**Kick-off: 75 kVA ventilated dry-type transformer**

Contractors fitting out shops, schools and offices need to take 208Y/120 V circuits from a 480 V building supply. They want a floor-standing indoor unit that one crew can place and connect in a day. We plan 3,000 a year.

**Electrical**
- 75 kVA continuous, three-phase, 60 Hz, 480 V delta to 208Y/120 V, in air up to 40 °C.
- Supply adjustable from 504 V down to 432 V in 12 V steps, by an electrician with the power off.
- At least 98.6 % efficient at 35 % load, as the federal rule demands.
- Average winding temperature rise no more than 150 K at full load.
- It must survive a dead short at the load terminals. The fault current there must stay below 10 kA, so that ordinary panelboards can follow it.
- Average sound level no more than 50 dB.

**Size and handling**
- No more than 750 mm wide, 550 mm deep and 1,100 mm high, without conduit fittings.
- No more than 300 kg.
- Lifted from above on a two-leg sling at 60° to the horizontal, with 5/8 in shackles.
- Held to the floor by four 12 mm anchors, which a socket must reach once the unit stands in place.

**Surroundings**
- Water drips from pipes overhead; none may reach live parts.
- No opening may let a 12.5 mm ball through to live parts.

**Connections**
- Thin-wall conduit enters low on the right side: 1-1/4 in for the supply, 2 in for the load, 1/2 in for the earth wire.
- Load terminals take cable up to 350 kcmil.
- All terminals and voltage adjustments are reached from the front.

**Cost**
- Factory cost no more than $2,000, materials and labour together.

Materials, processes and suppliers are open.

---

## What the brief turns into

- Line currents are 90 A in and 208 A out. Each delta winding carries 75,000 / (3 × 480) = 52 A.
- At 35 % load, 98.6 % allows 26,250 × (1/0.986 − 1) = 373 W of loss, core and windings together.
- At 300 kg each lifting eye takes 1,470 N upward. A leg at 60° also pulls inward with 1,470 / tan 60° = 850 N.
- Up to 240 kg of that is core and coils, standing on four points: 590 N each.
- A short drives the windings apart along the limbs, so the coils need lasting end pressure.

## Four volts a turn

The 12 V steps settle the turns. At 4 V a turn, the secondary has 30 turns, 480 V is 120 turns, and a step is exactly 3. The primary has 126 turns, tapped down to 108. At 5 V a turn a step would be 2.4 turns, which can't be tapped.

The limb is 90 × 120 mm. With 2.3 mm of steel in each 2.4 mm packet, flux density is 4 / (4.44 × 60 × 0.0108 × 0.958) = 1.45 T.

## Fitting three coils into 750 mm

| Choice | Taken | Rejected | Why it loses |
|---|---|---|---|
| Winding metal | Aluminium | Copper | For equal resistance copper weighs twice as much, at about three times the price per kilogram; the cost limit decides |
| Air ducts | Front and rear of each coil | All round | Three 10 mm ducts on each flank make the row of coils 709 mm wide, leaving 20 mm a side for tie rods, air and case |
| Core joints | 45° mitres, lapped | Square-cut, interleaved | Flux crosses the grain at the corners, and the loss budget has little to spare |
| Coil end pressure | Sprung jack screws | Plain screws | If a coil settles 0.5 mm, rods that stretch 3,500 × 370 / (58 × 205,000) = 0.11 mm can't follow |

Each winding is split into two halves. With the space between secondary and primary, that gives three ducts at the front and three at the rear. Limb pitch stays at 180 mm, with 11 mm between coils for a 3 mm phase barrier and its 8 mm sticks.

The secondary has four 8.5 × 3.5 mm wires in hand: 208 / 119 = 1.75 A/mm². The primary wire is 7.5 × 4 mm: 52 / 30 = 1.73 A/mm². The tapped turns lie in the outermost layer, a little below mid-height, where unequal windings thrust least.

## Holding the coils through a short

Four jacks press each coil through blocks that bear on both windings. Each jack has ten disc springs in series, set 10 × (1.70 − 1.25) = 4.5 mm below free height. Settling by 0.5 mm therefore costs about a tenth of the force. I estimate 4.7 kN a coil as set and 4.3 kN after settling, against a fault thrust of 2.9 kN on the worst tap. Four M10 tie rods share the three coils' reaction: 3 × 4.7 / 4 = 3.5 kN each as set, and an estimated 3.9 kN once the hot coils have grown.

One channel, 632 × 70 × 60 mm and 5 mm thick, serves at all four clamp places. That makes 12,000 a year of one part, enough for roll forming. Bolts through the yokes wear glass-fibre sleeves and insulating washers, so that they don't short the sheets. A single copper strip earths the core; a second bond could close a loop.

## Quiet on the floor, safe on the hook

Core and coils stand on four rubber pads: 590 N / 1,180 mm² = 0.5 MPa. The hold-down bolts touch the mounting bars only through rubber. The pads sit 38 mm inboard of the case sides, which would twist the rails, so a cross channel ties both rails together.

The case sides carry the lift, which saves a separate frame. A 4 mm plate backs each eye. With 25 mm of metal above the hole, tear-out stress is 1,470 / (2 × 25 × 4) = 7 MPa. The inward pull also bends plate and side sheet at the 56 mm shackle notch in the plate's flange; that stress isn't worked out yet. Two spreaders take the sling's inward pull. Their slotted ends hold by friction, at no more than 425 N a bolt.

## Air in, drips and fingers out

Air enters under the case, rises through a slotted tray and leaves above the front and rear panels. The panels' upper edges slope inward and up at 45°, and the cover's skirts hang over the openings. Under the outlets a guard with 10 mm slots leaves 0.146 m² open; the tray's slots are 7 mm wide. Plugged holes in the tray let a socket down to the anchors.

## Terminals at the front

Seven aluminium pads stand on an insulating board. Three tap cables close the delta, and an electrician changes voltage by moving them with the front panel off. Lugs have heels over the pads' edges, so that tightening a cable can't turn them.

## Materials and processes at 3,000 a year

| Pieces | Material | Process and what it asks |
|---|---|---|
| Sides, tray, panels, cover, vent guard | Steel DC01, 1.5 and 2 mm | Turret punching and folding, powder coat; reliefs where folds meet |
| Rails, cross channel, lifting plates | Steel S235, 4 mm | Laser, folding, powder coat |
| Spreaders | Steel DC01, 2 mm | Laser, folding, powder coat |
| Yokes and limbs | Grain-oriented steel, 0.23 mm | Sheared to two lengths; yokes also notched and punched for two bolts |
| Core clamps | Steel S235, 5 mm | Punched in the coil, roll formed; one constant section |
| Mounting bars | Steel S235 | Sawn, drilled, tapped |
| Bolt sleeves, clamp spacers | Glass-fibre tube, steel tube | Sawn to length |
| Thrust discs | Steel S235 | Blanked from strip |
| Core feet, board brackets | Steel S235 | Laser; brackets folded once |
| Windings | Aluminium | Wound layer on layer |
| Formers, barriers, end rings, tap fillers | Glass cloth or aramid | Wound |
| Sticks, wedges, blocks | Pultruded GRP | Sawn or routed from stock sections |
| Phase barriers, clamp liners | Aramid board | Steel-rule die |
| Leads, tap loops | Aluminium 1350 | Bent, then welded |
| Terminal pads, neutral and earth bars | Aluminium 6101-T6 | Cropped; pads and earth bar punched |
| Terminal board, foot insulators, insulating washers | GPO-3 | Routed |
| Vibration pads, rubber washers | Neoprene | Steel-rule die |
| Earth strap, core earth strip | Copper | Laser, bent, tinned |

Lugs, disc springs, tie rods, fasteners, plugs, labels and conduit fittings are bought.

## Building it

1. Lay the lower yoke, lace in the limbs, and clamp. Add feet, brackets, mounting bars and tie rods.
2. Lower the wound coils over the limbs and drive in the wedges.
3. Lace the top yoke and clamp it.
4. Weld leads to the star bar and pads, and fit the board.
5. After the varnish dip and bake, fit the jacks, so that varnish can't lock them.
6. Join the sides, tray and rails. Lower in the core and coils, then bolt down.
7. Fit the lifting plates, spreaders and vent guard as one unit, then the panels and cover.

## Check against the brief

| Target | Verdict |
|---|---|
| 504 to 432 V in 12 V steps | Met: seven taps, 3 turns apart |
| 98.6 % at 35 % load | To be tested; estimated 175 W core and 182 W windings give 26,250 / 26,607 = 98.66 % |
| 150 K rise, full load at 40 °C | To be tested, with an estimated 2.1 kW to remove |
| Dead short, below 10 kA | To be tested; at an estimated 4.1 % impedance, 208 / 0.041 = 5.1 kA |
| 50 dB | To be tested |
| 750 × 550 × 1,100 mm | Met: 673 × 491 × 997 mm over screw heads |
| 300 kg | Estimated 278 kg; to be weighed |
| Sling lift with 5/8 in shackles | To be proof-loaded, with the cover off; 7 MPa of tear-out and 425 N a spreader bolt are low, but bending at the shackle notch must be calculated first, and the plate thickened if it would yield |
| Anchors reached by socket | To be tested: 27.8 mm holes lie above all four, but with only the front panel off the rear pair is a reach of some 450 mm under the core |
| Drips | To be tested |
| 12.5 mm ball | Met: widest slot 10 mm |
| Conduits, 350 kcmil cable, front access | Met: 44, 63 and 22.2 mm holes, centred no more than 200 mm up the right side; load lugs take 6 AWG to 350 kcmil; terminals and taps face the front panel |
| Placed and connected by one crew in a day | To be timed on a first installation |
| $2,000 | Not costed; aluminium windings, one clamp for four places and case sides that carry the lift serve it |

**Weak spots.** Efficiency has only 16 W in hand, on estimated losses; if the test uses that up, the core needs lower-loss steel or the windings thicker wire. The air inlet is narrowest under the tray, 2 × 584 × 56 mm = 0.065 m², so a unit pushed against a wall will run hotter. The warning label therefore asks for 150 mm clear at front and rear. The gap behind the case is then open at the top over 660 × 150 mm = 0.099 m², more than the rear outlet's 584 × 114 mm = 0.067 m². Before release, a full-load temperature test with a wall 150 mm behind must show that this is enough. The cover must come off for every lift.

design.py (build123d, millimetres) builds the pieces and their assembly, and ends with product, the parts list, where each made piece names the folder of its shop programs. Its other words: bodies: what moves as one, the first standing still; joins: how the copies of a body hold; joints: a tree, each at 0 in the pose drawn; order: each copy with the way it comes from, and how far; show: about six seconds of the product at work; yearly: how many are made in a year; spec: the ratings, loads, sizes and flows of such a product; tools: tool points with their payload; harnesses: wires and cables with their ends, holds and runs, cut to length. Part 1 of 3:

FILE: design.py
"""75 kVA ventilated dry-type transformer: three-phase, 60 Hz, 480 V delta to 208Y/120 V, aluminium windings."""

import math
from collections import defaultdict

from build123d import *


# Insulation class 220 C, 150 K rise; impedance 4.1%; 2.1 kW lost at full load; NEMA 2 case
# 98.6% efficient at 35% load: the core loses 175 W, and windings and leads 182 W at 75 C
RATING_VA, PRIMARY_VOLTS, HERTZ = 75000, 480, 60

# ---- Case
WIDTH, DEPTH, HEIGHT = 660, 478, 997
SIDE_T, PANEL_T, PLATE_T = 2, 1.5, 4  # each is bent to an inside radius of its thickness
SIDE_H = HEIGHT - PANEL_T
POST_W = 38
RELIEF_D = 3  # at the ends of the feet and of the tray's rims
FOOT_W, FOOT_L, ANCHOR_D, ANCHOR_X, ANCHOR_Y = 46, 460, 14, 302, 209
ACCESS_HOLE, ACCESS_PLUG_D = 27.8, 32  # in the tray over each anchor, for the bolt and its socket; 3/4 in trade size
COVER_PLAY = 1.5  # a side: the cover lies flat on the sides' edges, and seats embossed round its screws centre it
COVER_W, COVER_D, SKIRT_H, CORNER_GAP = WIDTH + 2 * (COVER_PLAY + PANEL_T), 486, 40, 0.3  # the corners keep their seam and bend relief
COVER_SCREW_Y, COVER_SCREW_Z = 173, 978
PANEL_W, PANEL_Z, PANEL_TOP = 642, 95, 843
STRIP_W, STRIP_L, STRIP_ANGLE = 581, 75, 45
SCREW_X, PANEL_SCREW_Z = 310, (116, 471, 826)
SCREW_D, SCREW_L, SCREW_PITCH, SCREW_PILOT, SCREW_CLEAR = 6.35, 12.7, 1.27, 5.5, 8  # 1/4-20 x 1/2, thread-forming
COLLAR_D, COLLAR_H = SCREW_PILOT + SIDE_T, 1.5  # drawn inward round each pilot hole, for 2.75 turns of thread
TRAY_Z, TRAY_LIP, TRAY_SCREW_Z = 56, 42, 73
TRAY_GAP, SEAT_D = 0.5, 15  # the tray has play all round, and its lips spring in between seats embossed in the posts
TRAY_W, TRAY_D, TRAY_RIM, TRAY_RIM_L = WIDTH - 2 * (SIDE_T + TRAY_GAP), DEPTH - 2 * (SIDE_T + TRAY_GAP), 16, 456
SLOT_L, SLOT_W, SLOT_PITCH, SLOT_CELL, SLOT_CELLS = 34, 7, 13, 40, (13, 9)
RATING_LABEL, RATING_LABEL_Z = (162, 190), 588
WARNING_LABEL, WARNING_LABEL_Z = (76, 35), 473
LABEL_T = 0.2

# ---- Rails, cross channel and lifting frame
RAIL_BOLT_Y, RAIL_Z = 190, 268
RAIL_L, RAIL_H, RAIL_SHELF, RAIL_LIP = 420, 50, 54, 24
CROSS_L, CROSS_W, CROSS_H, CROSS_BOLT_X, CROSS_BOLT_Y = 638, 90, 30, 290, 20
CROSS_Z = RAIL_Z + RAIL_H / 2 - PLATE_T
LIFT_BOLT_Y, LIFT_BOLT_Z, EYE_Z, PLUG_D = 128, 889, 933, 46
EYE_D, EYE_HOLE, LIFT_EDGE, LIFT_TOP, LIFT_FLANGE = 38, 40, 20, 988, 44
SHACKLE_GAP, SHACKLE_Z = 56, 977  # the notch in the flange over the eye, for a 5/8 in shackle
SPREADER_W, SPREADER_H, SPREADER_BOLT_X, SPREADER_Y, SPREADER_Z = 40, 24, 303, 50, LIFT_TOP - PLATE_T
SPREADER_SLOT = 15  # lets the sides be set to the width of the cover
NECK_HOLE = 11  # square, for the neck of an ISO 8678 M10 carriage bolt

# ---- Guard under both vents: no slot or gap round it passes a 12.5 ball, and 0.15 m2 stay open to the air
GUARD_W, GUARD_D, GUARD_Z = WIDTH - 2 * (SIDE_T + PLATE_T), 462, 846
GUARD_FLANGE, GUARD_FLANGE_L, GUARD_LIP, GUARD_LIP_L = 60, 454, 12, 620
GUARD_SLOT, GUARD_PITCH, GUARD_SLOTS = (60, 10), (66, 15), (9, 28)

# ---- Fittings on the right side: y, z, hole of the trade size, outside diameter, length, conduit diameter, NPSM thread and its pitch
PRIMARY_ENTRY = (-157, 200, 44, 48, 42, 38.4, 42.2, 2.21)  # 1-1/4 in EMT
SECONDARY_ENTRY = (-164, 114, 63, 66, 41, 55.8, 60.3, 2.21)  # 2 in EMT
EARTH_ENTRY = (-204, 165, 22.2, 28, 20, 17.9, 21.3, 1.81)  # 1/2 in EMT
NIPPLE_L, LOCKNUT_T = 14, 4
BUSHING_H, BUSHING_THREAD = 13, 9
BLANK_Y, BLANK_Z, BLANK_D, BLANK_T = 130, 146, 114, 1.5
BLANK_HOLE, BLANK_BAR = 102, (124, 20, 4)  # 3-1/2 in trade size
SEAL_Y, SEAL_Z, SEAL_D, SEAL_HOLE = -105, 205, 27, 22.2  # 1/2 in trade size
WALL_LUG_Y, WALL_LUG_Z = -223, 221

# ---- Core: 90 x 120 limbs at 4 V a turn run at 1.45 T
LIMB_W, STACK, LIMB_PITCH, WINDOW_H = 90, 120, 180, 330
CORE_W, CORE_H = 2 * LIMB_PITCH + LIMB_W, WINDOW_H + 2 * LIMB_W
SHEET_T, PACKET_T, CORE_LAP = 0.23, 2.4, 10  # grade M3, in packets of ten sheets that lap their neighbours at every joint
PACKET_PAIRS = round(STACK / (2 * PACKET_T))
PAD = (32, 40, 10)
MOUNT_X, MOUNT_Y, MOUNT_HOLE, BUFFER_D, BUFFER_T = 290, 145, 14, 30, 5  # the hold-down bolts stand clear of the clamps, open to a socket
MOUNT_BAR_W, MOUNT_BAR_L, MOUNT_BAR_T = 40, 2 * MOUNT_Y + PAD[1], 10
MOUNT_Z = RAIL_Z + RAIL_H / 2 + PAD[2]
CORE_Z = MOUNT_Z + MOUNT_BAR_T
CORE_MID = CORE_Z + CORE_H / 2
LIMB_X = (-LIMB_PITCH, 0, LIMB_PITCH)
LINER_T, LINER_L, LINER_H = 1, 460, 88
CLAMP_L, CLAMP_H, CLAMP_FLANGE, CLAMP_T, FLANGE_HOLE_Y = 632, 70, 60, 5, 92
CLAMP_Y = STACK / 2 + LINER_T
YOKE_BOLT_X, END_BOLT_X, HOIST_X, HOIST_D = LIMB_PITCH / 2, 240, 272, 22
SLEEVE_D, SLEEVE_HOLE, SLEEVE_L = 14, 14.5, 2 * (CLAMP_Y + CLAMP_T) - 1.5
CLAMP_HOLE = 16  # round the sleeves
SPACER_D, SPACER_BORE, SPACER_L = 18, 12, CLAMP_H - 2 * CLAMP_T
INSULATOR_D, INSULATOR_T = 36, 2
TIE_ROD_D, TIE_ROD_L = 10, 535
CORE_FOOT_W, CORE_FOOT_L, CORE_FOOT_T = 50, 2 * (CLAMP_Y + CLAMP_FLANGE), 6
CORE_STRIP_W, CORE_STRIP_T, CORE_STRIP_LAP, CORE_STRIP_Y = 20, 0.5, 30, -48

# ---- Coils. Secondary: 30 turns, four wires in hand, two layers. Primary: 126 turns, four layers, tapped every 3 turns down to 108
# The two are wound in opposite directions, so that X1 lags H1 by 30 degrees
WIRE_W, WIRE_T = 8.5, 3.5  # of the secondary
PRIMARY_W, PRIMARY_T = 7.5, 4  # 7.8 x 4.3 over its wrap, so that a layer takes 36 turns; 0.25 of paper lies between two layers
SECONDARY_TURNS, SECONDARY_STRANDS, PRIMARY_TURNS, VOLTS_A_TURN = 30, 4, 126, 4
WINDING_H, BARRIER_H, FORMER_H = 294, 310, 326
END_RING_H, BINDING_T = 6, 0.2
COIL_Z, COIL_H = CORE_MID - WINDING_H / 2, WINDING_H + 2 * END_RING_H
FORMER_GAP, FORMER_R, FORMER_T, BARRIER_T = 1.5, 3, 2, 2
SECONDARY_BUILD, PRIMARY_BUILD, DUCT = 8, 9, 10  # the builds are those of half a winding
WEDGE_W, WEDGE_T, WEDGE_X, WEDGE_TIP, WEDGE_LAP = 20, 4, 25, 1, 200  # a folding pair is 4 thick when it laps 200, and takes up 0.6 more or less
WEDGE_L, WEDGE_SLOPE = (FORMER_H + WEDGE_LAP) / 2, (WEDGE_T - 2 * WEDGE_TIP) / WEDGE_LAP
STICK_W, STICK_X, STICK_ASIDE = 8, 41, 4  # the middle sticks stand aside for the neutral lead
BLOCK_T, BLOCK_H, BLOCK_X = 10, COIL_Z - END_RING_H - CORE_Z - CLAMP_H, 50
NOTCH_H = (BARRIER_H - COIL_H) / 2 + 4  # in all blocks, over the barrier's edge
TENON_L, TENON_R, TENON_Y, TENON_PLAY = 14, 3, 98, 1  # each lower block stands in a slot of its clamp; above the coils, a jack screw passes each slot
PRESSER_T, PRESSER_H, PRESSER_TOP, PRESSER_NOTCH = 16, 28, 30, 14  # the pressure blocks stay 4 clear of the upper clamps
THRUST_D, THRUST_T, POCKET_D, POCKET_H, JACK_L = 12, 3, 12.3, 6, 80
# Four sprung jacks press each coil: 1.17 kN each, and so 4.7 kN as set, 5.2 kN when the hot coil has grown 0.7, and 4.3 kN once it has settled 0.5
DISC_D, DISC_BORE, DISC_T, DISC_FREE, DISC_SET, DISCS = 23, 10.2, 1, 1.7, 1.25, 10  # in series on each jack
PHASE_BARRIER_T, KEYHOLE_D, KEYHOLE_MOUTH, KEYHOLE_Y, KEYHOLE_Z = 3, 9, 7, -205, (455, 562)


def grown(layer, build, duct=0):
    """Half width and half depth of a coil after a further layer; the ducts lie at the front and the rear only."""
    return layer[0] + build, layer[1] + build + duct


FORMER_IN = (LIMB_W / 2 + FORMER_GAP, STACK / 2 + WEDGE_T)
COIL_FLAT = FORMER_IN[0] - FORMER_R
SECONDARY_IN = grown(FORMER_IN, FORMER_T)
SECONDARY_MID = grown(SECONDARY_IN, SECONDARY_BUILD)
SECONDARY_OUT = grown(SECONDARY_MID, SECONDARY_BUILD, DUCT)
BARRIER_IN = grown(SECONDARY_OUT, 0, DUCT)
PRIMARY_IN = grown(BARRIER_IN, BARRIER_T)
PRIMARY_MID = grown(PRIMARY_IN, PRIMARY_BUILD)
PRIMARY_OUT = grown(PRIMARY_MID, PRIMARY_BUILD, DUCT)
HALVES = {  # inside and outside of each half of a winding
    "Inner secondary": (SECONDARY_IN, SECONDARY_MID),
    "Outer secondary": (grown(SECONDARY_MID, 0, DUCT), SECONDARY_OUT),
    "Inner primary": (PRIMARY_IN, PRIMARY_MID),
    "Outer primary": (grown(PRIMARY_MID, 0, DUCT), PRIMARY_OUT),
}
PHASE_BARRIER_X, PHASE_STICK_Y = PRIMARY_OUT[0] + STICK_W + PHASE_BARRIER_T / 2, 75
TAPS, TAP_IN_USE = 7, 3  # tap 1, the lowest, is for 504 V; tap 3 for 480 V; tap 7 for 432 V
DELTA = {1: (1, 1), 2: (2, 1), 3: (0, -1)}  # for H1, H2, H3: the limb whose tap it takes, and the side on which that lies
# From the bottom, the primary's three full layers run up, down and up. Half a turn then slants down to tap 7, which ends turn 108.
# The fourth layer holds only the 18 tapped turns: it runs down past tap 3 on turn 120 to tap 1 on turn 126, and the wire's end is tied off at the rear
LAYER_TURNS, SLANT_TURNS, SLANT_ANGLE, TAP_TURNS, TURN_PITCH = (36, 36, 35.5), 0.5, 30, 3, 8
TAP_LAYER, TAP_PITCH = (grown(PRIMARY_OUT, -PRIMARY_BUILD / 2), PRIMARY_OUT), TAP_TURNS * TURN_PITCH
TAP_Z = 58  # of tap 1; the tapped turns lie a little below mid-height, where a fault thrusts least: 2.9 kN a coil on the worst tap
TAP_ZONE = (TAP_Z - TURN_PITCH, TAP_Z + (TAPS - 1) * TAP_PITCH + TURN_PITCH / 2)
TAP_X, TAP_REACH, TAP_EYE, TAP_GAP, TAP_FOOT = 24, 22, 8, 0.5, 19
TAP_R, TAP_LEG = (TAP_EYE + PRIMARY_T) / 2, (TAP_GAP + PRIMARY_T) / 2
TAP_FLARE = math.degrees(math.acos((TAP_LEG + TAP_R) / (2 * TAP_R)))
TAP_NECK = TAP_REACH - 2 * TAP_R * math.sin(math.radians(TAP_FLARE))

# ---- Terminals, from the left: X1, H1, X0, X2, H2, X3, H3
BAR_W, BAR_T, TERMINAL_T = 25, 6, 8
PAD_HOLE, PAD_EDGE, PAD_PITCH = 11, 12.5, 30
# The leads are soft, wrapped winding wire; they are long and thin enough to keep the lugs under 50 K rise
LEAD_W, LEAD_T = 2 * WIRE_W, 2 * WIRE_T  # the four wires of a secondary lead are drawn as one bar
LEAD_BEND, LEAD_DROP, LEAD_LAP = 1.5, 20, 24  # the inside radius of a bend is given in thicknesses
LINE_LEAD_X, NEUTRAL_LEAD_X, PRIMARY_LEAD_X = -21, 10, 39
BRACKET_X, BRACKET_W, BRACKET_T, BRACKET_R, BRACKET_HEEL = 256, 26, 8, 10, 18
BRACKET_Z = CORE_Z + CLAMP_H - CLAMP_T - BRACKET_T
BOARD_L, BOARD_H, BOARD_T, BOARD_Y, BOARD_Z, BOARD_BOLT_PITCH = 2 * BRACKET_X + BRACKET_W, 40, 16, -159, 300, 18
TERMINAL_FACE = BOARD_Y - BOARD_T - TERMINAL_T
TERMINAL_Z, TERMINAL_TOP = 220, 370
NEUTRAL_Y, NEUTRAL_Z = -141, 362  # y is the face of the laps
LINE_X, STAR_X, PRIMARY_X = ([x + lead for x in LIMB_X] for lead in (LINE_LEAD_X, NEUTRAL_LEAD_X, PRIMARY_LEAD_X))
NEUTRAL_X = (PRIMARY_X[0] + LINE_X[1]) / 2
SECONDARY_X = [NEUTRAL_X, *LINE_X]
BOARD_BOLT_X = [-BRACKET_X, BRACKET_X, *SECONDARY_X, *PRIMARY_X]
BOARD_BOLT_Z = (BOARD_Z - BOARD_BOLT_PITCH / 2, BOARD_Z + BOARD_BOLT_PITCH / 2)
LUG_Z = TERMINAL_Z + PAD_EDGE
RING_Z = LUG_Z + PAD_PITCH
LUG_TANG, PALM_T = 6, 2.5  # of a set-screw lug and of a ring lug
LUG_HEEL, LUG_HEEL_GAP = 4, 0.3  # the heel drops over the bar's edge, so that the lug can't turn on its bolt
LARGE_LUG, SMALL_LUG = (28, 32, 28, 20), (20, 22, 18, 12)  # width, height and length of the barrel, wire hole
WALL_LUG = (13, 14, 13, 7)
RING_LUGS = {  # DIN 46235, the first with a wide palm: stud, palm width, barrel outside and inside, length
    "Tap ring lug": (6, 16, 8.5, 5.5, 36),
    "Terminal ring lug": (10, 17, 8.5, 5.5, 36),
    "Earth ring lug": (10, 19, 12.5, 8.2, 42),
}

# ---- Earthing
BOND_X = LIMB_PITCH - BLOCK_X  # the strap on the left and the core's strip on the right are bolted to the same lower front clamp
EARTH_Y, EARTH_PITCH = -205, 60
EARTH_X = [-BOND_X + k * EARTH_PITCH for k in range(-1, 3)]  # the bolts of a lug, the strap, the jumper and a lug
EARTH_TOP = TRAY_Z + SIDE_T + BAR_T
STRAP_W, STRAP_T, STRAP_R, STRAP_FOOT, STRAP_KNEE = 40, 0.8, 4, 20, 130

# ---- Standard fasteners, by thread size
CLEAR = {6: 6.6, 10: 11}
FLATS = {6: 10, 10: 16}
HEAD_H = {6: 4, 10: 6.4}
NUT_H = {6: 5.2, 10: 8.4}
WASHERS = {  # bore, outside, thickness
    "Washer M6": (6.4, 12, 1.6),
    "Washer M10": (10.5, 20, 2),
    "Large washer M6": (6.4, 18, 1.6),
    "Large washer M10": (10.5, 30, 2.5),
    "Conical washer M6": (6.4, 14, 1.5),  # all are drawn flat; those on the taps and the yokes keep some cone
    "Conical washer M10": (10.5, 23, 2.5),
    "Disc spring stack": (DISC_BORE, DISC_D, DISCS * DISC_SET),
    "Insulating washer": (10.5, INSULATOR_D, INSULATOR_T),
    "Rubber washer": (10.5, BUFFER_D, BUFFER_T),
}

ON_FLOOR = (Align.CENTER, Align.CENTER, Align.MIN)
HANGING = (Align.CENTER, Align.CENTER, Align.MAX)
BOTH = (-1, 1)
UP, DOWN, FRONT, REAR, LEFT, RIGHT = (0, 0, 1), (0, 0, -1), (0, -1, 0), (0, 1, 0), (-1, 0, 0), (1, 0, 0)


def bent(path, thickness, radius=None):
    """The edge view of a bent sheet or bar whose middle line runs through path."""
    with BuildSketch() as section:
        with BuildLine():
            FilletPolyline(*path, radius=(radius or thickness) + thickness / 2)
        trace(line_width=thickness)
    return section.sketch


def coil_outline(layer):
    """The outline of one layer of a coil."""
    with BuildSketch() as outline:
        RectangleRounded(2 * layer[0], 2 * layer[1], layer[0] - COIL_FLAT)
    return outline.sketch


# ======== Case


def side_panel(holes=()):
    """A side with its two posts and its foot; the outer face is x = 0, and the inside lies toward -x."""
    t, post_y, corner = SIDE_T, DEPTH / 2 - SIDE_T / 2, 2 * SIDE_T
    with BuildPart() as side:
        with BuildSketch():
            add(bent([(-POST_W, -post_y), (-t / 2, -post_y), (-t / 2, post_y), (-POST_W, post_y)], t))
        extrude(amount=SIDE_H)
        with BuildSketch(Plane.YZ):  # room for the foot's bend, with a relief at each end
            Rectangle(FOOT_L + RELIEF_D, 2 * corner)
            with GridLocations(FOOT_L + RELIEF_D, 0, 2, 1):
                SlotCenterToCenter(2 * corner, RELIEF_D, rotation=90)
        extrude(amount=-t, mode=Mode.SUBTRACT)
        with BuildSketch(Plane.XZ):
            add(bent([(-t / 2, 2 * corner), (-t / 2, t / 2), (-FOOT_W, t / 2)], t))
        extrude(amount=FOOT_L / 2, both=True)
        with BuildSketch():
            with Locations([(ANCHOR_X - WIDTH / 2, s * ANCHOR_Y) for s in BOTH]):
                Circle(ANCHOR_D / 2)
        extrude(amount=t, mode=Mode.SUBTRACT)
        with Locations([Plane((SCREW_X - WIDTH / 2, s * DEPTH / 2, TRAY_SCREW_Z), z_dir=(0, -s, 0)) for s in BOTH]):
            for rise, mode in ((t, Mode.ADD), (0, Mode.SUBTRACT)):
                with Locations((0, 0, rise)):
                    Cone(SEAT_D / 2 + TRAY_GAP, SEAT_D / 2, TRAY_GAP, align=ON_FLOOR, mode=mode)
            Hole(SCREW_CLEAR / 2, t + TRAY_GAP)
        with BuildSketch(Plane.YZ):
            with Locations([(s * y, z) for s in BOTH for y, z in ((RAIL_BOLT_Y, RAIL_Z), (LIFT_BOLT_Y, LIFT_BOLT_Z))]):
                Rectangle(NECK_HOLE, NECK_HOLE)
            for y, z, d in ((0, EYE_Z, EYE_HOLE), *holes):
                with Locations((y, z)):
                    Circle(d / 2)
        extrude(amount=-t, mode=Mode.SUBTRACT)
        in_posts = [Plane((SCREW_X - WIDTH / 2, s * (DEPTH / 2 - t), z), z_dir=(0, -s, 0)) for s in BOTH for z in PANEL_SCREW_Z]
        under_cover = [Plane((-t, s * COVER_SCREW_Y, COVER_SCREW_Z), z_dir=LEFT) for s in BOTH]
        with Locations(*in_posts, *under_cover):
            Cylinder(COLLAR_D / 2, COLLAR_H, align=ON_FLOOR)
            Hole(SCREW_PILOT / 2, t)
    return side.part


def make_left_side():
    return side_panel()


def make_right_side():
    entries = [entry[:3] for entry in (PRIMARY_ENTRY, SECONDARY_ENTRY, EARTH_ENTRY)]
    return side_panel([*entries, (BLANK_Y, BLANK_Z, BLANK_HOLE), (SEAL_Y, SEAL_Z, SEAL_HOLE), (WALL_LUG_Y, WALL_LUG_Z, CLEAR[6])])


def air_slots():
    """x, y and angle of each slot of the tray: threes that lie along and across in turn."""
    columns, rows = SLOT_CELLS
    for i in range(columns):
        for j in range(rows):
            x, y = (i - (columns - 1) / 2) * SLOT_CELL, (j - (rows - 1) / 2) * SLOT_CELL
            for step in (-SLOT_PITCH, 0, SLOT_PITCH):
                yield (x + step, y, 90) if (i + j) % 2 else (x, y + step, 0)


def make_bottom_tray():
    """The air inlet; the underside is z = 0."""
    t, x, y = SIDE_T, (TRAY_W - SIDE_T) / 2, (TRAY_D - SIDE_T) / 2
    with BuildPart() as slot:
        with BuildSketch():
            SlotOverall(SLOT_L, SLOT_W)
        extrude(amount=t)
    with BuildPart() as tray:
        with BuildSketch(Plane.YZ):
            add(bent([(-y, TRAY_LIP), (-y, t / 2), (y, t / 2), (y, TRAY_LIP)], t))
        extrude(amount=TRAY_W / 2 - 2 * t, both=True)
        with BuildSketch(Plane.XZ):
            add(bent([(-x, TRAY_RIM), (-x, t / 2), (x, t / 2), (x, TRAY_RIM)], t))
        extrude(amount=TRAY_RIM_L / 2, both=True)
        with Locations([Plane((s * SCREW_X, k * (TRAY_D / 2 - t), TRAY_SCREW_Z - TRAY_Z), z_dir=(0, -k, 0)) for s in BOTH for k in BOTH]):
            Cylinder(COLLAR_D / 2, COLLAR_H, align=ON_FLOOR)
            Hole(SCREW_PILOT / 2, t)
        with BuildSketch():
            with Locations([(u, EARTH_Y) for u in EARTH_X]):
                Circle(CLEAR[10] / 2)
            with GridLocations(2 * ANCHOR_X, 2 * ANCHOR_Y, 2, 2):
                Circle(ACCESS_HOLE / 2)
            with GridLocations(TRAY_W - 4 * t, TRAY_RIM_L + RELIEF_D, 2, 2):
                Circle(RELIEF_D / 2)
        extrude(amount=2 * t, mode=Mode.SUBTRACT)
        with Locations([Location((u, v), angle) for u, v, angle in air_slots()]):
            add(slot.part, mode=Mode.SUBTRACT)
    return tray.part


def make_panel():
    """Front and rear panel with its drip strip; the face on the posts is y = 0, the lower edge z = 0."""
    t, high, slope = PANEL_T, PANEL_TOP - PANEL_Z, math.radians(STRIP_ANGLE)
    knee = high + t
    tip = (-t / 2 + STRIP_L * math.sin(slope), knee + STRIP_L * math.cos(slope))
    with BuildPart() as panel:
        with BuildSketch(Plane.XZ):
            RectangleRounded(PANEL_W, high, t, align=(Align.CENTER, Align.MIN))
            with Locations([(s * SCREW_X, z - PANEL_Z) for s in BOTH for z in PANEL_SCREW_Z]):
                Circle(SCREW_CLEAR / 2, mode=Mode.SUBTRACT)
        extrude(amount=t)
        with BuildSketch(Plane.YZ):
            add(bent([(-t / 2, 0), (-t / 2, knee), tip], t))
        extrude(amount=STRIP_W / 2, both=True)
    return panel.part


def make_cover():
    """A pan whose front and rear skirts lap the corners; the top is z = 0."""
    t, x, y, corner = PANEL_T, (COVER_W - PANEL_T) / 2, (COVER_D - PANEL_T) / 2, 2 * PANEL_T
    with BuildPart() as cover:
        with BuildSketch(Plane.YZ):
            add(bent([(-y, -SKIRT_H), (-y, -t / 2), (y, -t / 2), (y, -SKIRT_H)], t))
        extrude(amount=COVER_W / 2 - corner, both=True)
        with BuildSketch(Plane.XZ):
            add(bent([(-x, -SKIRT_H), (-x, -t / 2), (x, -t / 2), (x, -SKIRT_H)], t))
        extrude(amount=COVER_D / 2 - corner, both=True)
        with BuildSketch(Plane.XY.offset(-SKIRT_H)):
            with Locations((0, -y), (0, y)):
                Rectangle(COVER_W, t)
            with Locations((-x, 0), (x, 0)):
                Rectangle(t, COVER_D - 2 * (t + CORNER_GAP))
        extrude(amount=SKIRT_H - corner)
        with Locations([Plane((s * COVER_W / 2, k * COVER_SCREW_Y, COVER_SCREW_Z - HEIGHT), z_dir=(-s, 0, 0)) for s in BOTH for k in BOTH]):
            for rise, mode in ((t, Mode.ADD), (0, Mode.SUBTRACT)):
                with Locations((0, 0, rise)):
                    Cone(SEAT_D / 2 + COVER_PLAY, SEAT_D / 2, COVER_PLAY, align=ON_FLOOR, mode=mode)
            Hole(SCREW_CLEAR / 2, t + COVER_PLAY)
    return cover.part


def make_rail():
    """The channel that carries the core on two pads; its back is x = 0"""
    t, z = PLATE_T, (RAIL_H - PLATE_T) / 2
    with BuildPart() as rail:
        with BuildSketch(Plane.XZ):
            add(bent([(-RAIL_SHELF, z), (-t / 2, z), (-t / 2, -z), (-RAIL_LIP, -z)], t))
        extrude(amount=RAIL_L / 2, both=True)
        with BuildSketch(Plane.YZ):
            with GridLocations(2 * RAIL_BOLT_Y, 0, 2, 1):
                Rectangle(NECK_HOLE, NECK_HOLE)
        extrude(amount=-t, mode=Mode.SUBTRACT)
        with BuildSketch(Plane.XY.offset(RAIL_H / 2)):
            with Locations([(MOUNT_X - WIDTH / 2 + SIDE_T, s * MOUNT_Y) for s in BOTH]):
                Circle(CLEAR[10] / 2)
            with Locations([(CROSS_BOLT_X - WIDTH / 2 + SIDE_T, s * CROSS_BOLT_Y) for s in BOTH]):
                Rectangle(NECK_HOLE, NECK_HOLE)
        extrude(amount=-t, mode=Mode.SUBTRACT)
    return rail.part


def make_cross_channel():
    """Bolted under both rails' shelves, so that the core's weight can't twist them off the sides; its back is z = 0"""
    t, y = PLATE_T, (CROSS_W - PLATE_T) / 2
    with BuildPart() as channel:
        with BuildSketch(Plane.YZ):
            add(bent([(-y, -CROSS_H), (-y, -t / 2), (y, -t / 2), (y, -CROSS_H)], t))
        extrude(amount=CROSS_L / 2, both=True)
        with BuildSketch():
            with GridLocations(2 * CROSS_BOLT_X, 2 * CROSS_BOLT_Y, 2, 2):
                Circle(CLEAR[10] / 2)
        extrude(amount=-t, mode=Mode.SUBTRACT)
    return channel.part


def make_lifting_plate():
    """Backs the lifting eye of a side, and its flange, parted for the shackle, takes the spreaders; the origin is the eye"""
    t, top, bolt_y = PLATE_T, LIFT_TOP - EYE_Z, LIFT_BOLT_Z - EYE_Z
    with BuildPart() as plate:
        with BuildSketch(Plane.YZ):
            add(bent([(bolt_y - LIFT_EDGE, t / 2), (top - t / 2, t / 2), (top - t / 2, LIFT_FLANGE)], t))
        extrude(amount=LIFT_BOLT_Y + LIFT_EDGE, both=True)
        fillet(plate.edges().filter_by(Axis.Z).group_by(Axis.Y)[0], 2 * t)
        fillet(plate.edges().filter_by(Axis.Y).group_by(Axis.Z)[-1], 2 * t)
        with BuildSketch():
            Circle(EYE_D / 2)
            with Locations([(s * LIFT_BOLT_Y, bolt_y) for s in BOTH]):
                Rectangle(NECK_HOLE, NECK_HOLE)
        extrude(amount=t, mode=Mode.SUBTRACT)
        with BuildSketch(Plane.XZ.offset(-top)):
            with Locations([(s * SPREADER_Y, WIDTH / 2 - SIDE_T - SPREADER_BOLT_X) for s in BOTH]):
                Rectangle(NECK_HOLE, NECK_HOLE)
        extrude(amount=t, mode=Mode.SUBTRACT)
        with BuildSketch():
            with Locations((0, SHACKLE_Z - EYE_Z)):
                RectangleRounded(SHACKLE_GAP, LIFT_FLANGE, t / 2, align=(Align.CENTER, Align.MIN))
        extrude(amount=LIFT_FLANGE, mode=Mode.SUBTRACT)
    return plate.part


def make_spreader():
    """Holds the lifting plates apart against the inward pull of a two-leg sling; its back is z = 0"""
    t, y = SIDE_T, (SPREADER_W - SIDE_T) / 2
    with BuildPart() as spreader:
        with BuildSketch(Plane.YZ):
            add(bent([(-y, -SPREADER_H), (-y, -t / 2), (y, -t / 2), (y, -SPREADER_H)], t))
        extrude(amount=CROSS_L / 2, both=True)
        with BuildSketch():
            with GridLocations(2 * SPREADER_BOLT_X, 0, 2, 1):
                SlotOverall(SPREADER_SLOT, CLEAR[10])
        extrude(amount=-t, mode=Mode.SUBTRACT)
    return spreader.part


def make_vent_guard():
    """Keeps hands and dropped things that come in at the vents from the live parts. It hangs on the lifting plates' bolts; the underside is z = 0"""
    t, x, y = PANEL_T, (GUARD_W - PANEL_T) / 2, (GUARD_D - PANEL_T) / 2
    with BuildPart() as guard:
        with BuildSketch(Plane.XZ):
            add(bent([(-x, GUARD_FLANGE), (-x, t / 2), (x, t / 2), (x, GUARD_FLANGE)], t))
        extrude(amount=GUARD_FLANGE_L / 2, both=True)
        with BuildSketch(Plane.YZ):
            add(bent([(-y, -GUARD_LIP), (-y, t / 2), (y, t / 2), (y, -GUARD_LIP)], t))
        extrude(amount=GUARD_LIP_L / 2, both=True)
        with BuildSketch(Plane.YZ):
            with Locations([(s * LIFT_BOLT_Y, LIFT_BOLT_Z - GUARD_Z) for s in BOTH]):
                Circle(CLEAR[10] / 2)
        extrude(amount=GUARD_W / 2, both=True, mode=Mode.SUBTRACT)
        with BuildSketch():
            with GridLocations(*GUARD_PITCH, *GUARD_SLOTS):
                SlotOverall(*GUARD_SLOT)
        extrude(amount=t, mode=Mode.SUBTRACT)
    return guard.part


# ======== Core


def laminations(long, short, packets, holes=()):
    """A stack of sheared strips, in which so many packets of the short outline lie in turn with those of the long one."""
    with BuildPart() as laps:
        with BuildSketch(Plane.XZ):
            Polygon(*long, align=None)
            Polygon(*short, align=None, mode=Mode.SUBTRACT)
        extrude(amount=PACKET_T / 2, both=True)
    with BuildPart() as stack:
        with BuildSketch(Plane.XZ):
            Polygon(*long, align=None)
            for hole in holes:
                with Locations(hole):
                    Circle(SLEEVE_HOLE / 2, mode=Mode.SUBTRACT)
        extrude(amount=STACK / 2, both=True)
        with GridLocations(0, 2 * PACKET_T, 1, packets):
            add(laps.part, mode=Mode.SUBTRACT)
    return stack.part


def make_top_yoke():
    """Mitred at both ends and notched for the centre limb; the long edge is z = 0."""
    x, w, half, d = CORE_W / 2, LIMB_W, LIMB_W / 2, CORE_LAP / 2
    long = [(-x, 0), (x, 0), (x, d), (x - w + d, w), (half - d, w), (0, half + d), (d - half, w), (w - x - d, w), (-x, d)]
    short = [(d - x, 0), (x - d, 0), (x - w - d, w), (half + d, w), (0, half - d), (-half - d, w), (w - x + d, w)]
    return laminations(long, short, PACKET_PAIRS, [(s * YOKE_BOLT_X, CLAMP_H / 2) for s in BOTH])


def make_yoke():
    """The lower yoke, of the same sheets; two of them part for the earth strip, which is drawn as a slit"""
    plain = make_top_yoke()
    with BuildPart() as yoke:
        add(plain)
        with Locations((BOND_X, CORE_STRIP_Y)):
            Box(CORE_STRIP_W, CORE_STRIP_T, CORE_STRIP_LAP, align=ON_FLOOR, mode=Mode.SUBTRACT)
    return yoke.part


def make_outer_limb():
    half, tip, z, d = LIMB_W / 2, CORE_H / 2, WINDOW_H / 2, CORE_LAP / 2
    long = [(half, -tip), (half, tip), (half - d, tip), (-half, z + d), (-half, -z - d), (half - d, -tip)]
    short = [(half, d - tip), (half, tip - d), (-half, z - d), (-half, d - z)]
    return laminations(long, short, PACKET_PAIRS + 1)


def make_centre_limb():
    half = LIMB_W / 2
    short, long = ([(0, -z - half), (half, -z), (half, z), (0, z + half), (-half, z), (-half, -z)] for z in ((WINDOW_H + s * CORE_LAP) / 2 for s in BOTH))
    return laminations(long, short, PACKET_PAIRS + 1)


def make_core_clamp():
    """One channel serves at all four places; its back is y = 0, and the flange away from the coils z = 0."""
    t, hole_y = CLAMP_T, CLAMP_Y - FLANGE_HOLE_Y
    blocks = [(x + s * BLOCK_X, CLAMP_Y - TENON_Y) for x in LIMB_X for s in BOTH]
    with BuildPart() as clamp:
        with BuildSketch(Plane.YZ):
            add(bent([(-CLAMP_FLANGE, t / 2), (-t / 2, t / 2), (-t / 2, CLAMP_H - t / 2), (-CLAMP_FLANGE, CLAMP_H - t / 2)], t))
        extrude(amount=CLAMP_L / 2, both=True)
        with BuildSketch(Plane.XZ):
            for x, d in ((YOKE_BOLT_X, CLAMP_HOLE), (END_BOLT_X, CLEAR[10]), (HOIST_X, HOIST_D)):
                with Locations([(s * x, CLAMP_H / 2) for s in BOTH]):
                    Circle(d / 2)
        extrude(amount=t, mode=Mode.SUBTRACT)
        with Locations([(s * MOUNT_X, hole_y, CLAMP_H) for s in BOTH]):  # tie rods
            Hole(CLEAR[10] / 2, CLAMP_H)
        with Locations([(s * BRACKET_X, hole_y, CLAMP_H) for s in BOTH]):  # board brackets
            Hole(CLEAR[10] / 2, t)
        with BuildSketch(Plane.XY.offset(CLAMP_H)):  # jack screws above, the coil blocks' tenons below
            with Locations(blocks):
                Rectangle(BLOCK_T + TENON_PLAY, TENON_L + 2 * TENON_R + TENON_PLAY)
        extrude(amount=-t, mode=Mode.SUBTRACT)
        with Locations([(s * LIMB_PITCH, hole_y, t) for s in BOTH]):  # core feet
            Hole(CLEAR[10] / 2, t)
        with Locations([(x, y, t) for x, y in blocks]):  # jack screws above, earth bolts below
            Hole(CLEAR[10] / 2, t)
    return clamp.part


def foot_plate(thickness):
    with BuildPart() as plate:
        with BuildSketch():
            RectangleRounded(CORE_FOOT_W, CORE_FOOT_L, PLATE_T)
            with GridLocations(0, 2 * FLANGE_HOLE_Y, 1, 2):
                Circle(CLEAR[10] / 2, mode=Mode.SUBTRACT)
        extrude(amount=thickness)
    return plate.part


def make_core_foot():
    """Bolted across the lower clamps under an outer limb; the core stands on it"""
    return foot_plate(CORE_FOOT_T)


def make_foot_insulator():
    """Keeps a foot from shorting the edges of the laminations"""
    return foot_plate(INSULATOR_T)


def make_mounting_bar():
    """Lies across the lower clamps' ends and stands on two pads; two tie rods are screwed into it"""
    with BuildPart() as bar:
        with BuildSketch():
            Rectangle(MOUNT_BAR_W, MOUNT_BAR_L)
            for y, d in ((MOUNT_Y, MOUNT_HOLE), (FLANGE_HOLE_Y, TIE_ROD_D)):
                with GridLocations(0, 2 * y, 1, 2):
                    Circle(d / 2, mode=Mode.SUBTRACT)
        extrude(amount=MOUNT_BAR_T)
    return bar.part


def make_clamp_liner():
    """Aramid board between clamp and yoke"""
    with BuildPart() as liner:
        with BuildSketch(Plane.XZ):
            Rectangle(LINER_L, LINER_H, align=(Align.CENTER, Align.MIN))
            with Locations([(s * YOKE_BOLT_X, CLAMP_H / 2) for s in BOTH]):
                Circle(SLEEVE_HOLE / 2, mode=Mode.SUBTRACT)
        extrude(amount=-LINER_T)
    return liner.part


def make_core_earth_strip():
    """The core's one bond: tucked between two bared sheets of the lower yoke, and bolted to the strapped clamp on a washer that keeps it off their edges.
    It has the clamp's origin"""
    t, hole_y = CORE_STRIP_T, CLAMP_Y - TENON_Y
    y, z = CLAMP_Y + CORE_STRIP_Y, -WASHERS["Washer M10"][2] - t / 2
    with BuildPart() as strip:
        with BuildSketch(Plane.YZ):
            add(bent([(y, CORE_STRIP_LAP), (y, z), (hole_y - PAD_EDGE, z)], t, 2 * t))
        extrude(amount=CORE_STRIP_W / 2, both=True)
        with Locations((0, hole_y, z)):
            Hole(CLEAR[10] / 2, t)
    return strip.part


def ring(bore, outside, thickness):
    with BuildPart() as part:
        with BuildSketch():
            Circle(outside / 2)
            Circle(bore / 2, mode=Mode.SUBTRACT)
        extrude(amount=thickness)
    return part.part


def make_bolt_sleeve():
    return ring(CLEAR[10], SLEEVE_D, SLEEVE_L)


def make_clamp_spacer():
    """Sprung in between the two flanges of a clamp, round a tie rod, so that both share its pull"""
    return ring(SPACER_BORE, SPACER_D, SPACER_L)


def make_insulating_washer():
    return ring(*WASHERS["Insulating washer"])


def make_rubber_washer():
    return ring(*WASHERS["Rubber washer"])


def make_vibration_pad():
    with BuildPart() as pad:
        with BuildSketch():
            RectangleRounded(PAD[0], PAD[1], 2)
            Circle(CLEAR[10] / 2, mode=Mode.SUBTRACT)
        extrude(amount=PAD[2])
    return pad.part


# ======== Coils; the origin of tubes, windings and leads is on the limb's axis, at the windings' lower end


def coil_tube(inside, outside, height, z=None, lead_lap=0):
    """A tube round the limb, at the windings' mid-height unless it starts at z; lead_lap: how far it is wound over the primary's lead."""
    with BuildPart() as tube:
        with BuildSketch(Plane.XY.offset((WINDING_H - height) / 2 if z is None else z)):
            add(coil_outline(outside))
            add(coil_outline(inside), mode=Mode.SUBTRACT)
        extrude(amount=height)
        if lead_lap:  # the bulge over the lead is left off
            with Locations((PRIMARY_LEAD_X, -inside[1] - PRIMARY_T / 2)):
                Box(PRIMARY_W, PRIMARY_T, lead_lap, align=ON_FLOOR, mode=Mode.SUBTRACT)
    return tube.part


def make_coil_former():
    return coil_tube(FORMER_IN, SECONDARY_IN, FORMER_H)


def make_winding_barrier():
    return coil_tube(BARRIER_IN, PRIMARY_IN, BARRIER_H)


# The wire runs on uncut from the inner half of a winding to the outer. Turns, wrap and the paper between the layers are drawn as one solid


def make_inner_secondary_winding():
    return coil_tube(*HALVES["Inner secondary"], WINDING_H)


def make_outer_secondary_winding():
    return coil_tube(*HALVES["Outer secondary"], WINDING_H)


def make_inner_primary_winding():
    return coil_tube(*HALVES["Inner primary"], WINDING_H, lead_lap=PRIMARY_W)


def slanting_turn():
    """The half turn that leaves the top of the third layer at the rear, and slants down the right side to the tapped turns."""
    low, rear, slope = TAP_ZONE[1], PRIMARY_OUT[1], math.radians(SLANT_ANGLE)
    knee, wide, under = (WINDING_H - low) / math.tan(slope) / 2, TURN_PITCH / math.sin(slope), WINDING_H - TURN_PITCH
    layer = coil_tube(TAP_LAYER[0], grown(PRIMARY_OUT, -BINDING_T), WINDING_H - low, low)
    with BuildPart() as turn:
        add(layer)
        with BuildSketch(Plane.YZ):
            Polygon((rear, WINDING_H), (knee, WINDING_H), (-knee, low), (wide - knee, low), (knee + TURN_PITCH * math.tan(slope / 2), under), (rear, under), align=None)
        extrude(amount=PRIMARY_OUT[0], mode=Mode.INTERSECT)
    return turn.part


def make_outer_primary_winding():
    """The third layer, and on it the slanting half turn and the tapped turns."""
    third = coil_tube(HALVES["Outer primary"][0], TAP_LAYER[0], WINDING_H)
    slant, tapped = slanting_turn(), coil_tube(*TAP_LAYER, TAP_ZONE[1] - TAP_ZONE[0], TAP_ZONE[0])
    with BuildPart() as winding:
        add([third, slant, tapped])
    return winding.part


# Tap fillers: aramid strip that makes the fourth layer up to its full height, so that the end rings clamp the tapped turns too


def make_lower_tap_filler():
    return coil_tube(*TAP_LAYER, TAP_ZONE[0], 0)


def make_upper_tap_filler():
    """Trimmed along the slanting half turn, which its last wrap binds."""
    band, slant = coil_tube(*TAP_LAYER, WINDING_H - TAP_ZONE[1], TAP_ZONE[1]), slanting_turn()
    with BuildPart() as filler:
        add(band)
        add(slant, mode=Mode.SUBTRACT)
    return filler.part


# End rings: aramid strip wound in beside the end turns, so that the coil blocks don't bear on the wire


def make_inner_secondary_end_ring():
    return coil_tube(*HALVES["Inner secondary"], END_RING_H, 0)


def make_outer_secondary_end_ring():
    return coil_tube(*HALVES["Outer secondary"], END_RING_H, 0)


def make_inner_primary_end_ring():
    return coil_tube(*HALVES["Inner primary"], END_RING_H, 0, END_RING_H)


def make_outer_primary_end_ring():
    return coil_tube(*HALVES["Outer primary"], END_RING_H, 0)


def make_duct_stick():
    """Stock dog-bone section, 8 x 10."""
    with BuildPart() as stick:
        with BuildSketch():
            RectangleRounded(STICK_W, DUCT, 1)
            with GridLocations(STICK_W + 2, 0, 2, 1):
                Circle(2.5, mode=Mode.SUBTRACT)
        extrude(amount=COIL_H)
    return stick.part


def make_coil_wedge():
    """One of a folding pair between limb and former; its flat back is y = 0, and its point z = 0."""
    with BuildPart() as wedge:
        with BuildSketch(Plane.YZ):
            Polygon((0, 0), (WEDGE_TIP, 0), (WEDGE_TIP + WEDGE_SLOPE * WEDGE_L, WEDGE_L), (0, WEDGE_L), align=None)
        extrude(amount=WEDGE_W / 2, both=True)
    return wedge.part


def make_coil_block():
    """Stands on a lower clamp's flange, z = 0, with its tenon in a slot, and bears on the end rings of both windings; the notch clears the barrier."""
    heel, edge, toe = (y - TENON_Y for y in (SECONDARY_IN[1] + FORMER_GAP, CLAMP_Y + CLAMP_FLANGE, PRIMARY_OUT[1]))
    half = TENON_L / 2
    with BuildPart() as block:
        with BuildSketch(Plane.YZ) as outline:
            Polygon((heel, 0), (-half, 0), (-half, -CLAMP_T), (half, -CLAMP_T), (half, 0), (edge, 0), (toe, BLOCK_H - BLOCK_T), (toe, BLOCK_H), (heel, BLOCK_H), align=None)
            fillet(outline.vertices().group_by(Axis.Y)[1].sort_by(Axis.X)[1:3], TENON_R)
            with Locations((BARRIER_IN[1] - BARRIER_T / 2 - TENON_Y, BLOCK_H)):
                RectangleRounded(DUCT, 2 * NOTCH_H, 3, mode=Mode.SUBTRACT)
        extrude(amount=BLOCK_T / 2, both=True)
    return block.part


def make_pressure_block():
    """Lies on the upper end rings, z = 0, and shares a jack's force between both windings; the jack's tip stands in its pocket"""
    heel, toe = (y - TENON_Y for y in (SECONDARY_IN[1] + FORMER_GAP, PRIMARY_OUT[1]))
    half, shoulder = PRESSER_TOP / 2, PRESSER_H / 2
    with BuildPart() as block:
        with BuildSketch(Plane.YZ):
            Polygon((heel, 0), (toe, 0), (toe, shoulder), (half, PRESSER_H), (-half, PRESSER_H), (heel, shoulder), align=None)
            with Locations((BARRIER_IN[1] - BARRIER_T - TENON_Y, 0)):
                RectangleRounded(PRESSER_NOTCH, 2 * NOTCH_H, 4, mode=Mode.SUBTRACT)
        extrude(amount=PRESSER_T / 2, both=True)
        with Locations((0, 0, PRESSER_H)):
            Hole(POCKET_D / 2, POCKET_H)
    return block.part


def make_thrust_disc():
    """Keeps a jack's tip from boring into its block"""
    with BuildPart() as disc:
        with BuildSketch():
            Circle(THRUST_D / 2)
        extrude(amount=THRUST_T)
    return disc.part


def make_phase_barrier():
    """Held against an outer coil by two duct sticks, clear of both yokes; the tap cables are pressed into the keyholes in its front edge."""
    front, rear = KEYHOLE_Y - KEYHOLE_D, PRIMARY_OUT[1]
    with BuildPart() as sheet:
        with BuildSketch(Plane.YZ) as outline:
            with Locations(((front + rear) / 2, 0)):
                Rectangle(rear - front, FORMER_H)
            with Locations([(KEYHOLE_Y, z - CORE_MID) for z in KEYHOLE_Z]):
                Circle(KEYHOLE_D / 2, mode=Mode.SUBTRACT)
                Rectangle(KEYHOLE_D, KEYHOLE_MOUTH, align=(Align.MAX, Align.CENTER), mode=Mode.SUBTRACT)
            corners = outline.vertices().group_by(Axis.X)
            fillet(corners[0] + corners[1] + corners[-1], PHASE_BARRIER_T)
        extrude(amount=PHASE_BARRIER_T / 2, both=True)
    return sheet.part


def make_tap_loop():
    """A bared and tinned loop of the winding wire, closed to an eye for an M6 bolt; its feet lie on the turn at y = 0."""
    flare = math.radians(TAP_FLARE)
    x, y = TAP_R * math.cos(flare), TAP_R * math.sin(flare) - TAP_REACH
    with BuildPart() as loop:
        with BuildSketch():
            with BuildLine():
                for s in BOTH:
                    FilletPolyline((s * TAP_FOOT, -PRIMARY_T / 2), (s * TAP_LEG, -PRIMARY_T / 2), (s * TAP_LEG, -TAP_NECK), radius=TAP_R)
                    TangentArc((s * TAP_LEG, -TAP_NECK), (s * x, y), tangent=(0, -1))
                ThreePointArc((-x, y), (0, -TAP_REACH - TAP_R), (x, y))
            trace(line_width=PRIMARY_T)
        extrude(amount=PRIMARY_W / 2, both=True)
    return loop.part


# ======== Leads, bars and terminals


def lead_path(from_y, from_z, to_y, to_z):
    """The middle line (y, z) of a lead that passes under the coil; the heights of its ends are given above the floor."""
    return [(from_y, from_z - COIL_Z), (from_y, -LEAD_DROP), (to_y, -LEAD_DROP), (to_y, to_z - COIL_Z)]


STAR_END, LEAD_END = NEUTRAL_Z + BAR_W / 2 - LEAD_LAP, TERMINAL_TOP - LEAD_LAP
PRIMARY_LEAD = lead_path(-PRIMARY_IN[1] - PRIMARY_T / 2, COIL_Z + PRIMARY_W, TERMINAL_FACE - PRIMARY_T / 2, LEAD_END)
LINE_LEAD = lead_path(-SECONDARY_OUT[1] - LEAD_T / 2, COIL_Z + LEAD_W, TERMINAL_FACE - LEAD_T / 2, LEAD_END)
NEUTRAL_LEAD = lead_path(-SECONDARY_MID[1] - LEAD_T / 2, COIL_Z + LEAD_W, NEUTRAL_Y + LEAD_T / 2, STAR_END)
NEUTRAL_LINK = lead_path(NEUTRAL_Y + LEAD_T / 2, STAR_END, TERMINAL_FACE - LEAD_T / 2, LEAD_END)

# Holes in bars: distance from the end, diameter
TERMINAL_HOLES = [(PAD_EDGE, PAD_HOLE), (PAD_EDGE + PAD_PITCH, PAD_HOLE), *((z - TERMINAL_Z, CLEAR[6]) for z in BOARD_BOLT_Z)]
EARTH_BAR_HOLES = [(x - EARTH_X[0] + STRAP_W / 2, CLEAR[10]) for x in EARTH_X]


def bent_lead(path, width=LEAD_W, thickness=LEAD_T):
    with BuildPart() as lead:
        with BuildSketch(Plane.YZ):
            add(bent(path, thickness, LEAD_BEND * thickness))
        extrude(amount=width / 2, both=True)
    return lead.part


def make_primary_lead():
    """The start of the primary: it lies on the barrier, laps the inside of the first turn, and runs out to its terminal."""
    return bent_lead(PRIMARY_LEAD, PRIMARY_W, PRIMARY_T)


def make_line_lead():
    """The finish of a secondary: it laps the last turn, and runs out to X1, X2 or X3."""
    return bent_lead(LINE_LEAD)


def make_neutral_lead():
    """The start of a secondary: it laps the first turn, and runs out to the neutral bar."""
    return bent_lead(NEUTRAL_LEAD)


def make_neutral_link():
    """From the back of the neutral bar over the board to X0."""
    return bent_lead(NEUTRAL_LINK)

def flat_bar(length, holes, thickness=BAR_T):
    """A straight bar along x from 0."""
    with BuildPart() as bar:
        with BuildSketch():
            Rectangle(length, BAR_W, align=(Align.MIN, Align.CENTER))
            for x, d in holes:
                with Locations((x, 0)):
                    Circle(d / 2, mode=Mode.SUBTRACT)
        extrude(amount=thickness)
    return bar.part


def make_terminal_pad():
    return flat_bar(TERMINAL_TOP - TERMINAL_Z, TERMINAL_HOLES, TERMINAL_T)


def make_neutral_bar():
    return flat_bar(STAR_X[-1] - STAR_X[0] + BAR_W, [])


def make_earth_bar():
    return flat_bar(EARTH_X[-1] - EARTH_X[0] + STRAP_W, EARTH_BAR_HOLES)


def make_terminal_board():
    """The rear face is y = 0."""
    with BuildPart() as board:
        with BuildSketch(Plane.XZ):
            Rectangle(BOARD_L, BOARD_H)
            with Locations([(x, z - BOARD_Z) for x in BOARD_BOLT_X for z in BOARD_BOLT_Z]):
                Circle(CLEAR[6] / 2, mode=Mode.SUBTRACT)
        extrude(amount=BOARD_T)
    return board.part


def make_board_bracket():
    """Bolted under the lower clamp's upper flange; the bolt is its origin."""
    t, y = BRACKET_T, BOARD_Y + FLANGE_HOLE_Y + BRACKET_T / 2
    with BuildPart() as bracket:
        with BuildSketch(Plane.YZ):
            add(bent([(BRACKET_HEEL, t / 2), (y, t / 2), (y, BOARD_Z - BOARD_H / 2 - BRACKET_Z)], t, BRACKET_R))
        extrude(amount=BRACKET_W / 2, both=True)
        Hole(CLEAR[10] / 2, t)
        with Locations([Location((0, y, z - BRACKET_Z), (90, 0, 0)) for z in BOARD_BOLT_Z]):
            Hole(CLEAR[6] / 2, t)
    return bracket.part


def make_earth_strap():
    """Soft copper from the earth bar, its origin, to the lower clamp; the knee lets the core move on its pads."""
    t, y, z = STRAP_T, -TENON_Y - EARTH_Y, CORE_Z - EARTH_TOP - STRAP_T / 2
    path = [(-PAD_EDGE, t / 2), (STRAP_FOOT, t / 2), (y + STRAP_FOOT, z - STRAP_KNEE), (y + STRAP_FOOT, z), (y - STRAP_FOOT, z)]
    with BuildPart() as strap:
        with BuildSketch(Plane.YZ):
            add(bent(path, t, STRAP_R))
        extrude(amount=STRAP_W / 2, both=True)
        Hole(CLEAR[10] / 2, t)
        with Locations((0, y, z)):
            Hole(CLEAR[10] / 2, t)
    return strap.part


# ======== Bought parts


def hexagon(flats, height):
    """A hexagon with its corners chamfered, standing on z = 0."""
    corner, drop = flats / math.sqrt(3), flats / 16
    with BuildPart() as prism:
        with BuildSketch():
            RegularPolygon(corner, 6)
        extrude(amount=height)
        with BuildSketch(Plane.XZ):
            Polygon((0, 0), (0.48 * flats, 0), (0.6 * flats, drop), (0.6 * flats, height - drop), (0.48 * flats, height), (0, height), align=None)
        revolve(axis=Axis.Z, mode=Mode.INTERSECT)
    return prism.part


def make_bolt(d, length):
    with BuildPart() as bolt:
        Cylinder(d / 2, length, align=HANGING)
        chamfer(bolt.edges().sort_by(Axis.Z)[0], 0.6)
        add(hexagon(FLATS[d], HEAD_H[d]))
    return bolt.part


def make_nut(d, collar=0):
    with BuildPart() as nut:
        add(hexagon(FLATS[d], NUT_H[d]))
        if collar:
            Cylinder(FLATS[d] / 2 - 0.5, NUT_H[d] + collar, align=ON_FLOOR)
            chamfer(nut.edges().sort_by(Axis.Z)[-1], 1.1)
        Hole(d / 2)
    return nut.part


def make_tie_rod():
    with BuildPart() as rod:
        Cylinder(TIE_ROD_D / 2, TIE_ROD_L, align=HANGING)
        chamfer(rod.edges().sort_by(Axis.Z)[0], 0.6)
    return rod.part


def make_disc_spring_stack(land=0.5):
    """Discs in series, as set; the end ones bear with their rims."""
    bore, rim, cone = DISC_BORE / 2, DISC_D / 2, DISC_SET - DISC_T
    with BuildPart() as stack:
        with BuildSketch(Plane.XZ):
            for n in range(DISCS):
                inner, outer = (0, cone) if n % 2 else (cone, 0)
                under = [(bore, inner), (bore + land, inner), (rim - land, outer), (rim, outer)]
                with Locations((0, n * DISC_SET)):
                    Polygon(*under, *((r, z + DISC_T) for r, z in reversed(under)), align=None)
        revolve(axis=Axis.Z)
    return stack.part


def make_carriage_bolt(d=10, length=20, head_d=22, head_h=5.5, neck=4):
    with BuildPart() as bolt:
        with BuildSketch(Plane.XZ):
            with BuildLine():
                Polyline((0, head_h), (0, -length), (d / 2 - 0.6, -length), (d / 2, 0.6 - length), (d / 2, 0), (head_d / 2, 0), (head_d / 2, 0.5))
                TangentArc((0, head_h), (head_d / 2, 0.5), tangent=(1, 0))
            make_face()
        revolve(axis=Axis.Z)
        Box(d + 0.2, d + 0.2, neck, align=HANGING)
    return bolt.part


def make_case_screw(flats=9.5, head_h=4.8, collar_d=13, collar_t=1.2):
    """Slotted hexagon washer head."""
    with BuildPart() as screw:
        Cylinder(SCREW_D / 2, SCREW_L, align=HANGING)
        chamfer(screw.edges().sort_by(Axis.Z)[0], 0.8)
        Cylinder(collar_d / 2, collar_t, align=ON_FLOOR)
        add(hexagon(flats, head_h))
        with Locations((0, 0, head_h)):
            Box(1.6, collar_d, 2, align=HANGING, mode=Mode.SUBTRACT)
    return screw.part


def make_lug(width, height, barrel, wire, stud=10, tang=LUG_TANG, heel=LUG_HEEL):
    """Set-screw cable lug with the hole of a lug M10 or M6; the cable comes in from +x."""
    reach = 1.25 * stud
    with BuildPart() as lug:
        with BuildSketch(Plane.XZ) as section:
            Polygon((-reach, 0), (reach + barrel + 2, 0), (reach + barrel + 2, height), (reach + 2, height), (reach + 2, tang), (-reach, tang), align=None)
            fillet(section.vertices().group_by(Axis.Y)[-1], 1)
            if heel:
                with Locations((reach + barrel + 2, 0)):
                    Rectangle(barrel + 2 - LUG_HEEL_GAP, heel, align=Align.MAX)
        extrude(amount=width / 2, both=True)
        Hole(WASHERS[f"Washer M{stud}"][0] / 2)
        with BuildSketch(Plane.YZ.offset(reach + 4)):
            with Locations((0, wire / 2 + tang / 2)):
                Circle(wire / 2)
        extrude(amount=barrel, mode=Mode.SUBTRACT)
        with Locations((reach + 2 + barrel / 2, 0, height)):
            Cylinder(0.45 * wire, 3, align=ON_FLOOR)
        with BuildSketch(Plane.XY.offset(height + 3)):
            with Locations((reach + 2 + barrel / 2, 0)):
                RegularPolygon(wire / 4, 6)
        extrude(amount=-4, mode=Mode.SUBTRACT)
    return lug.part
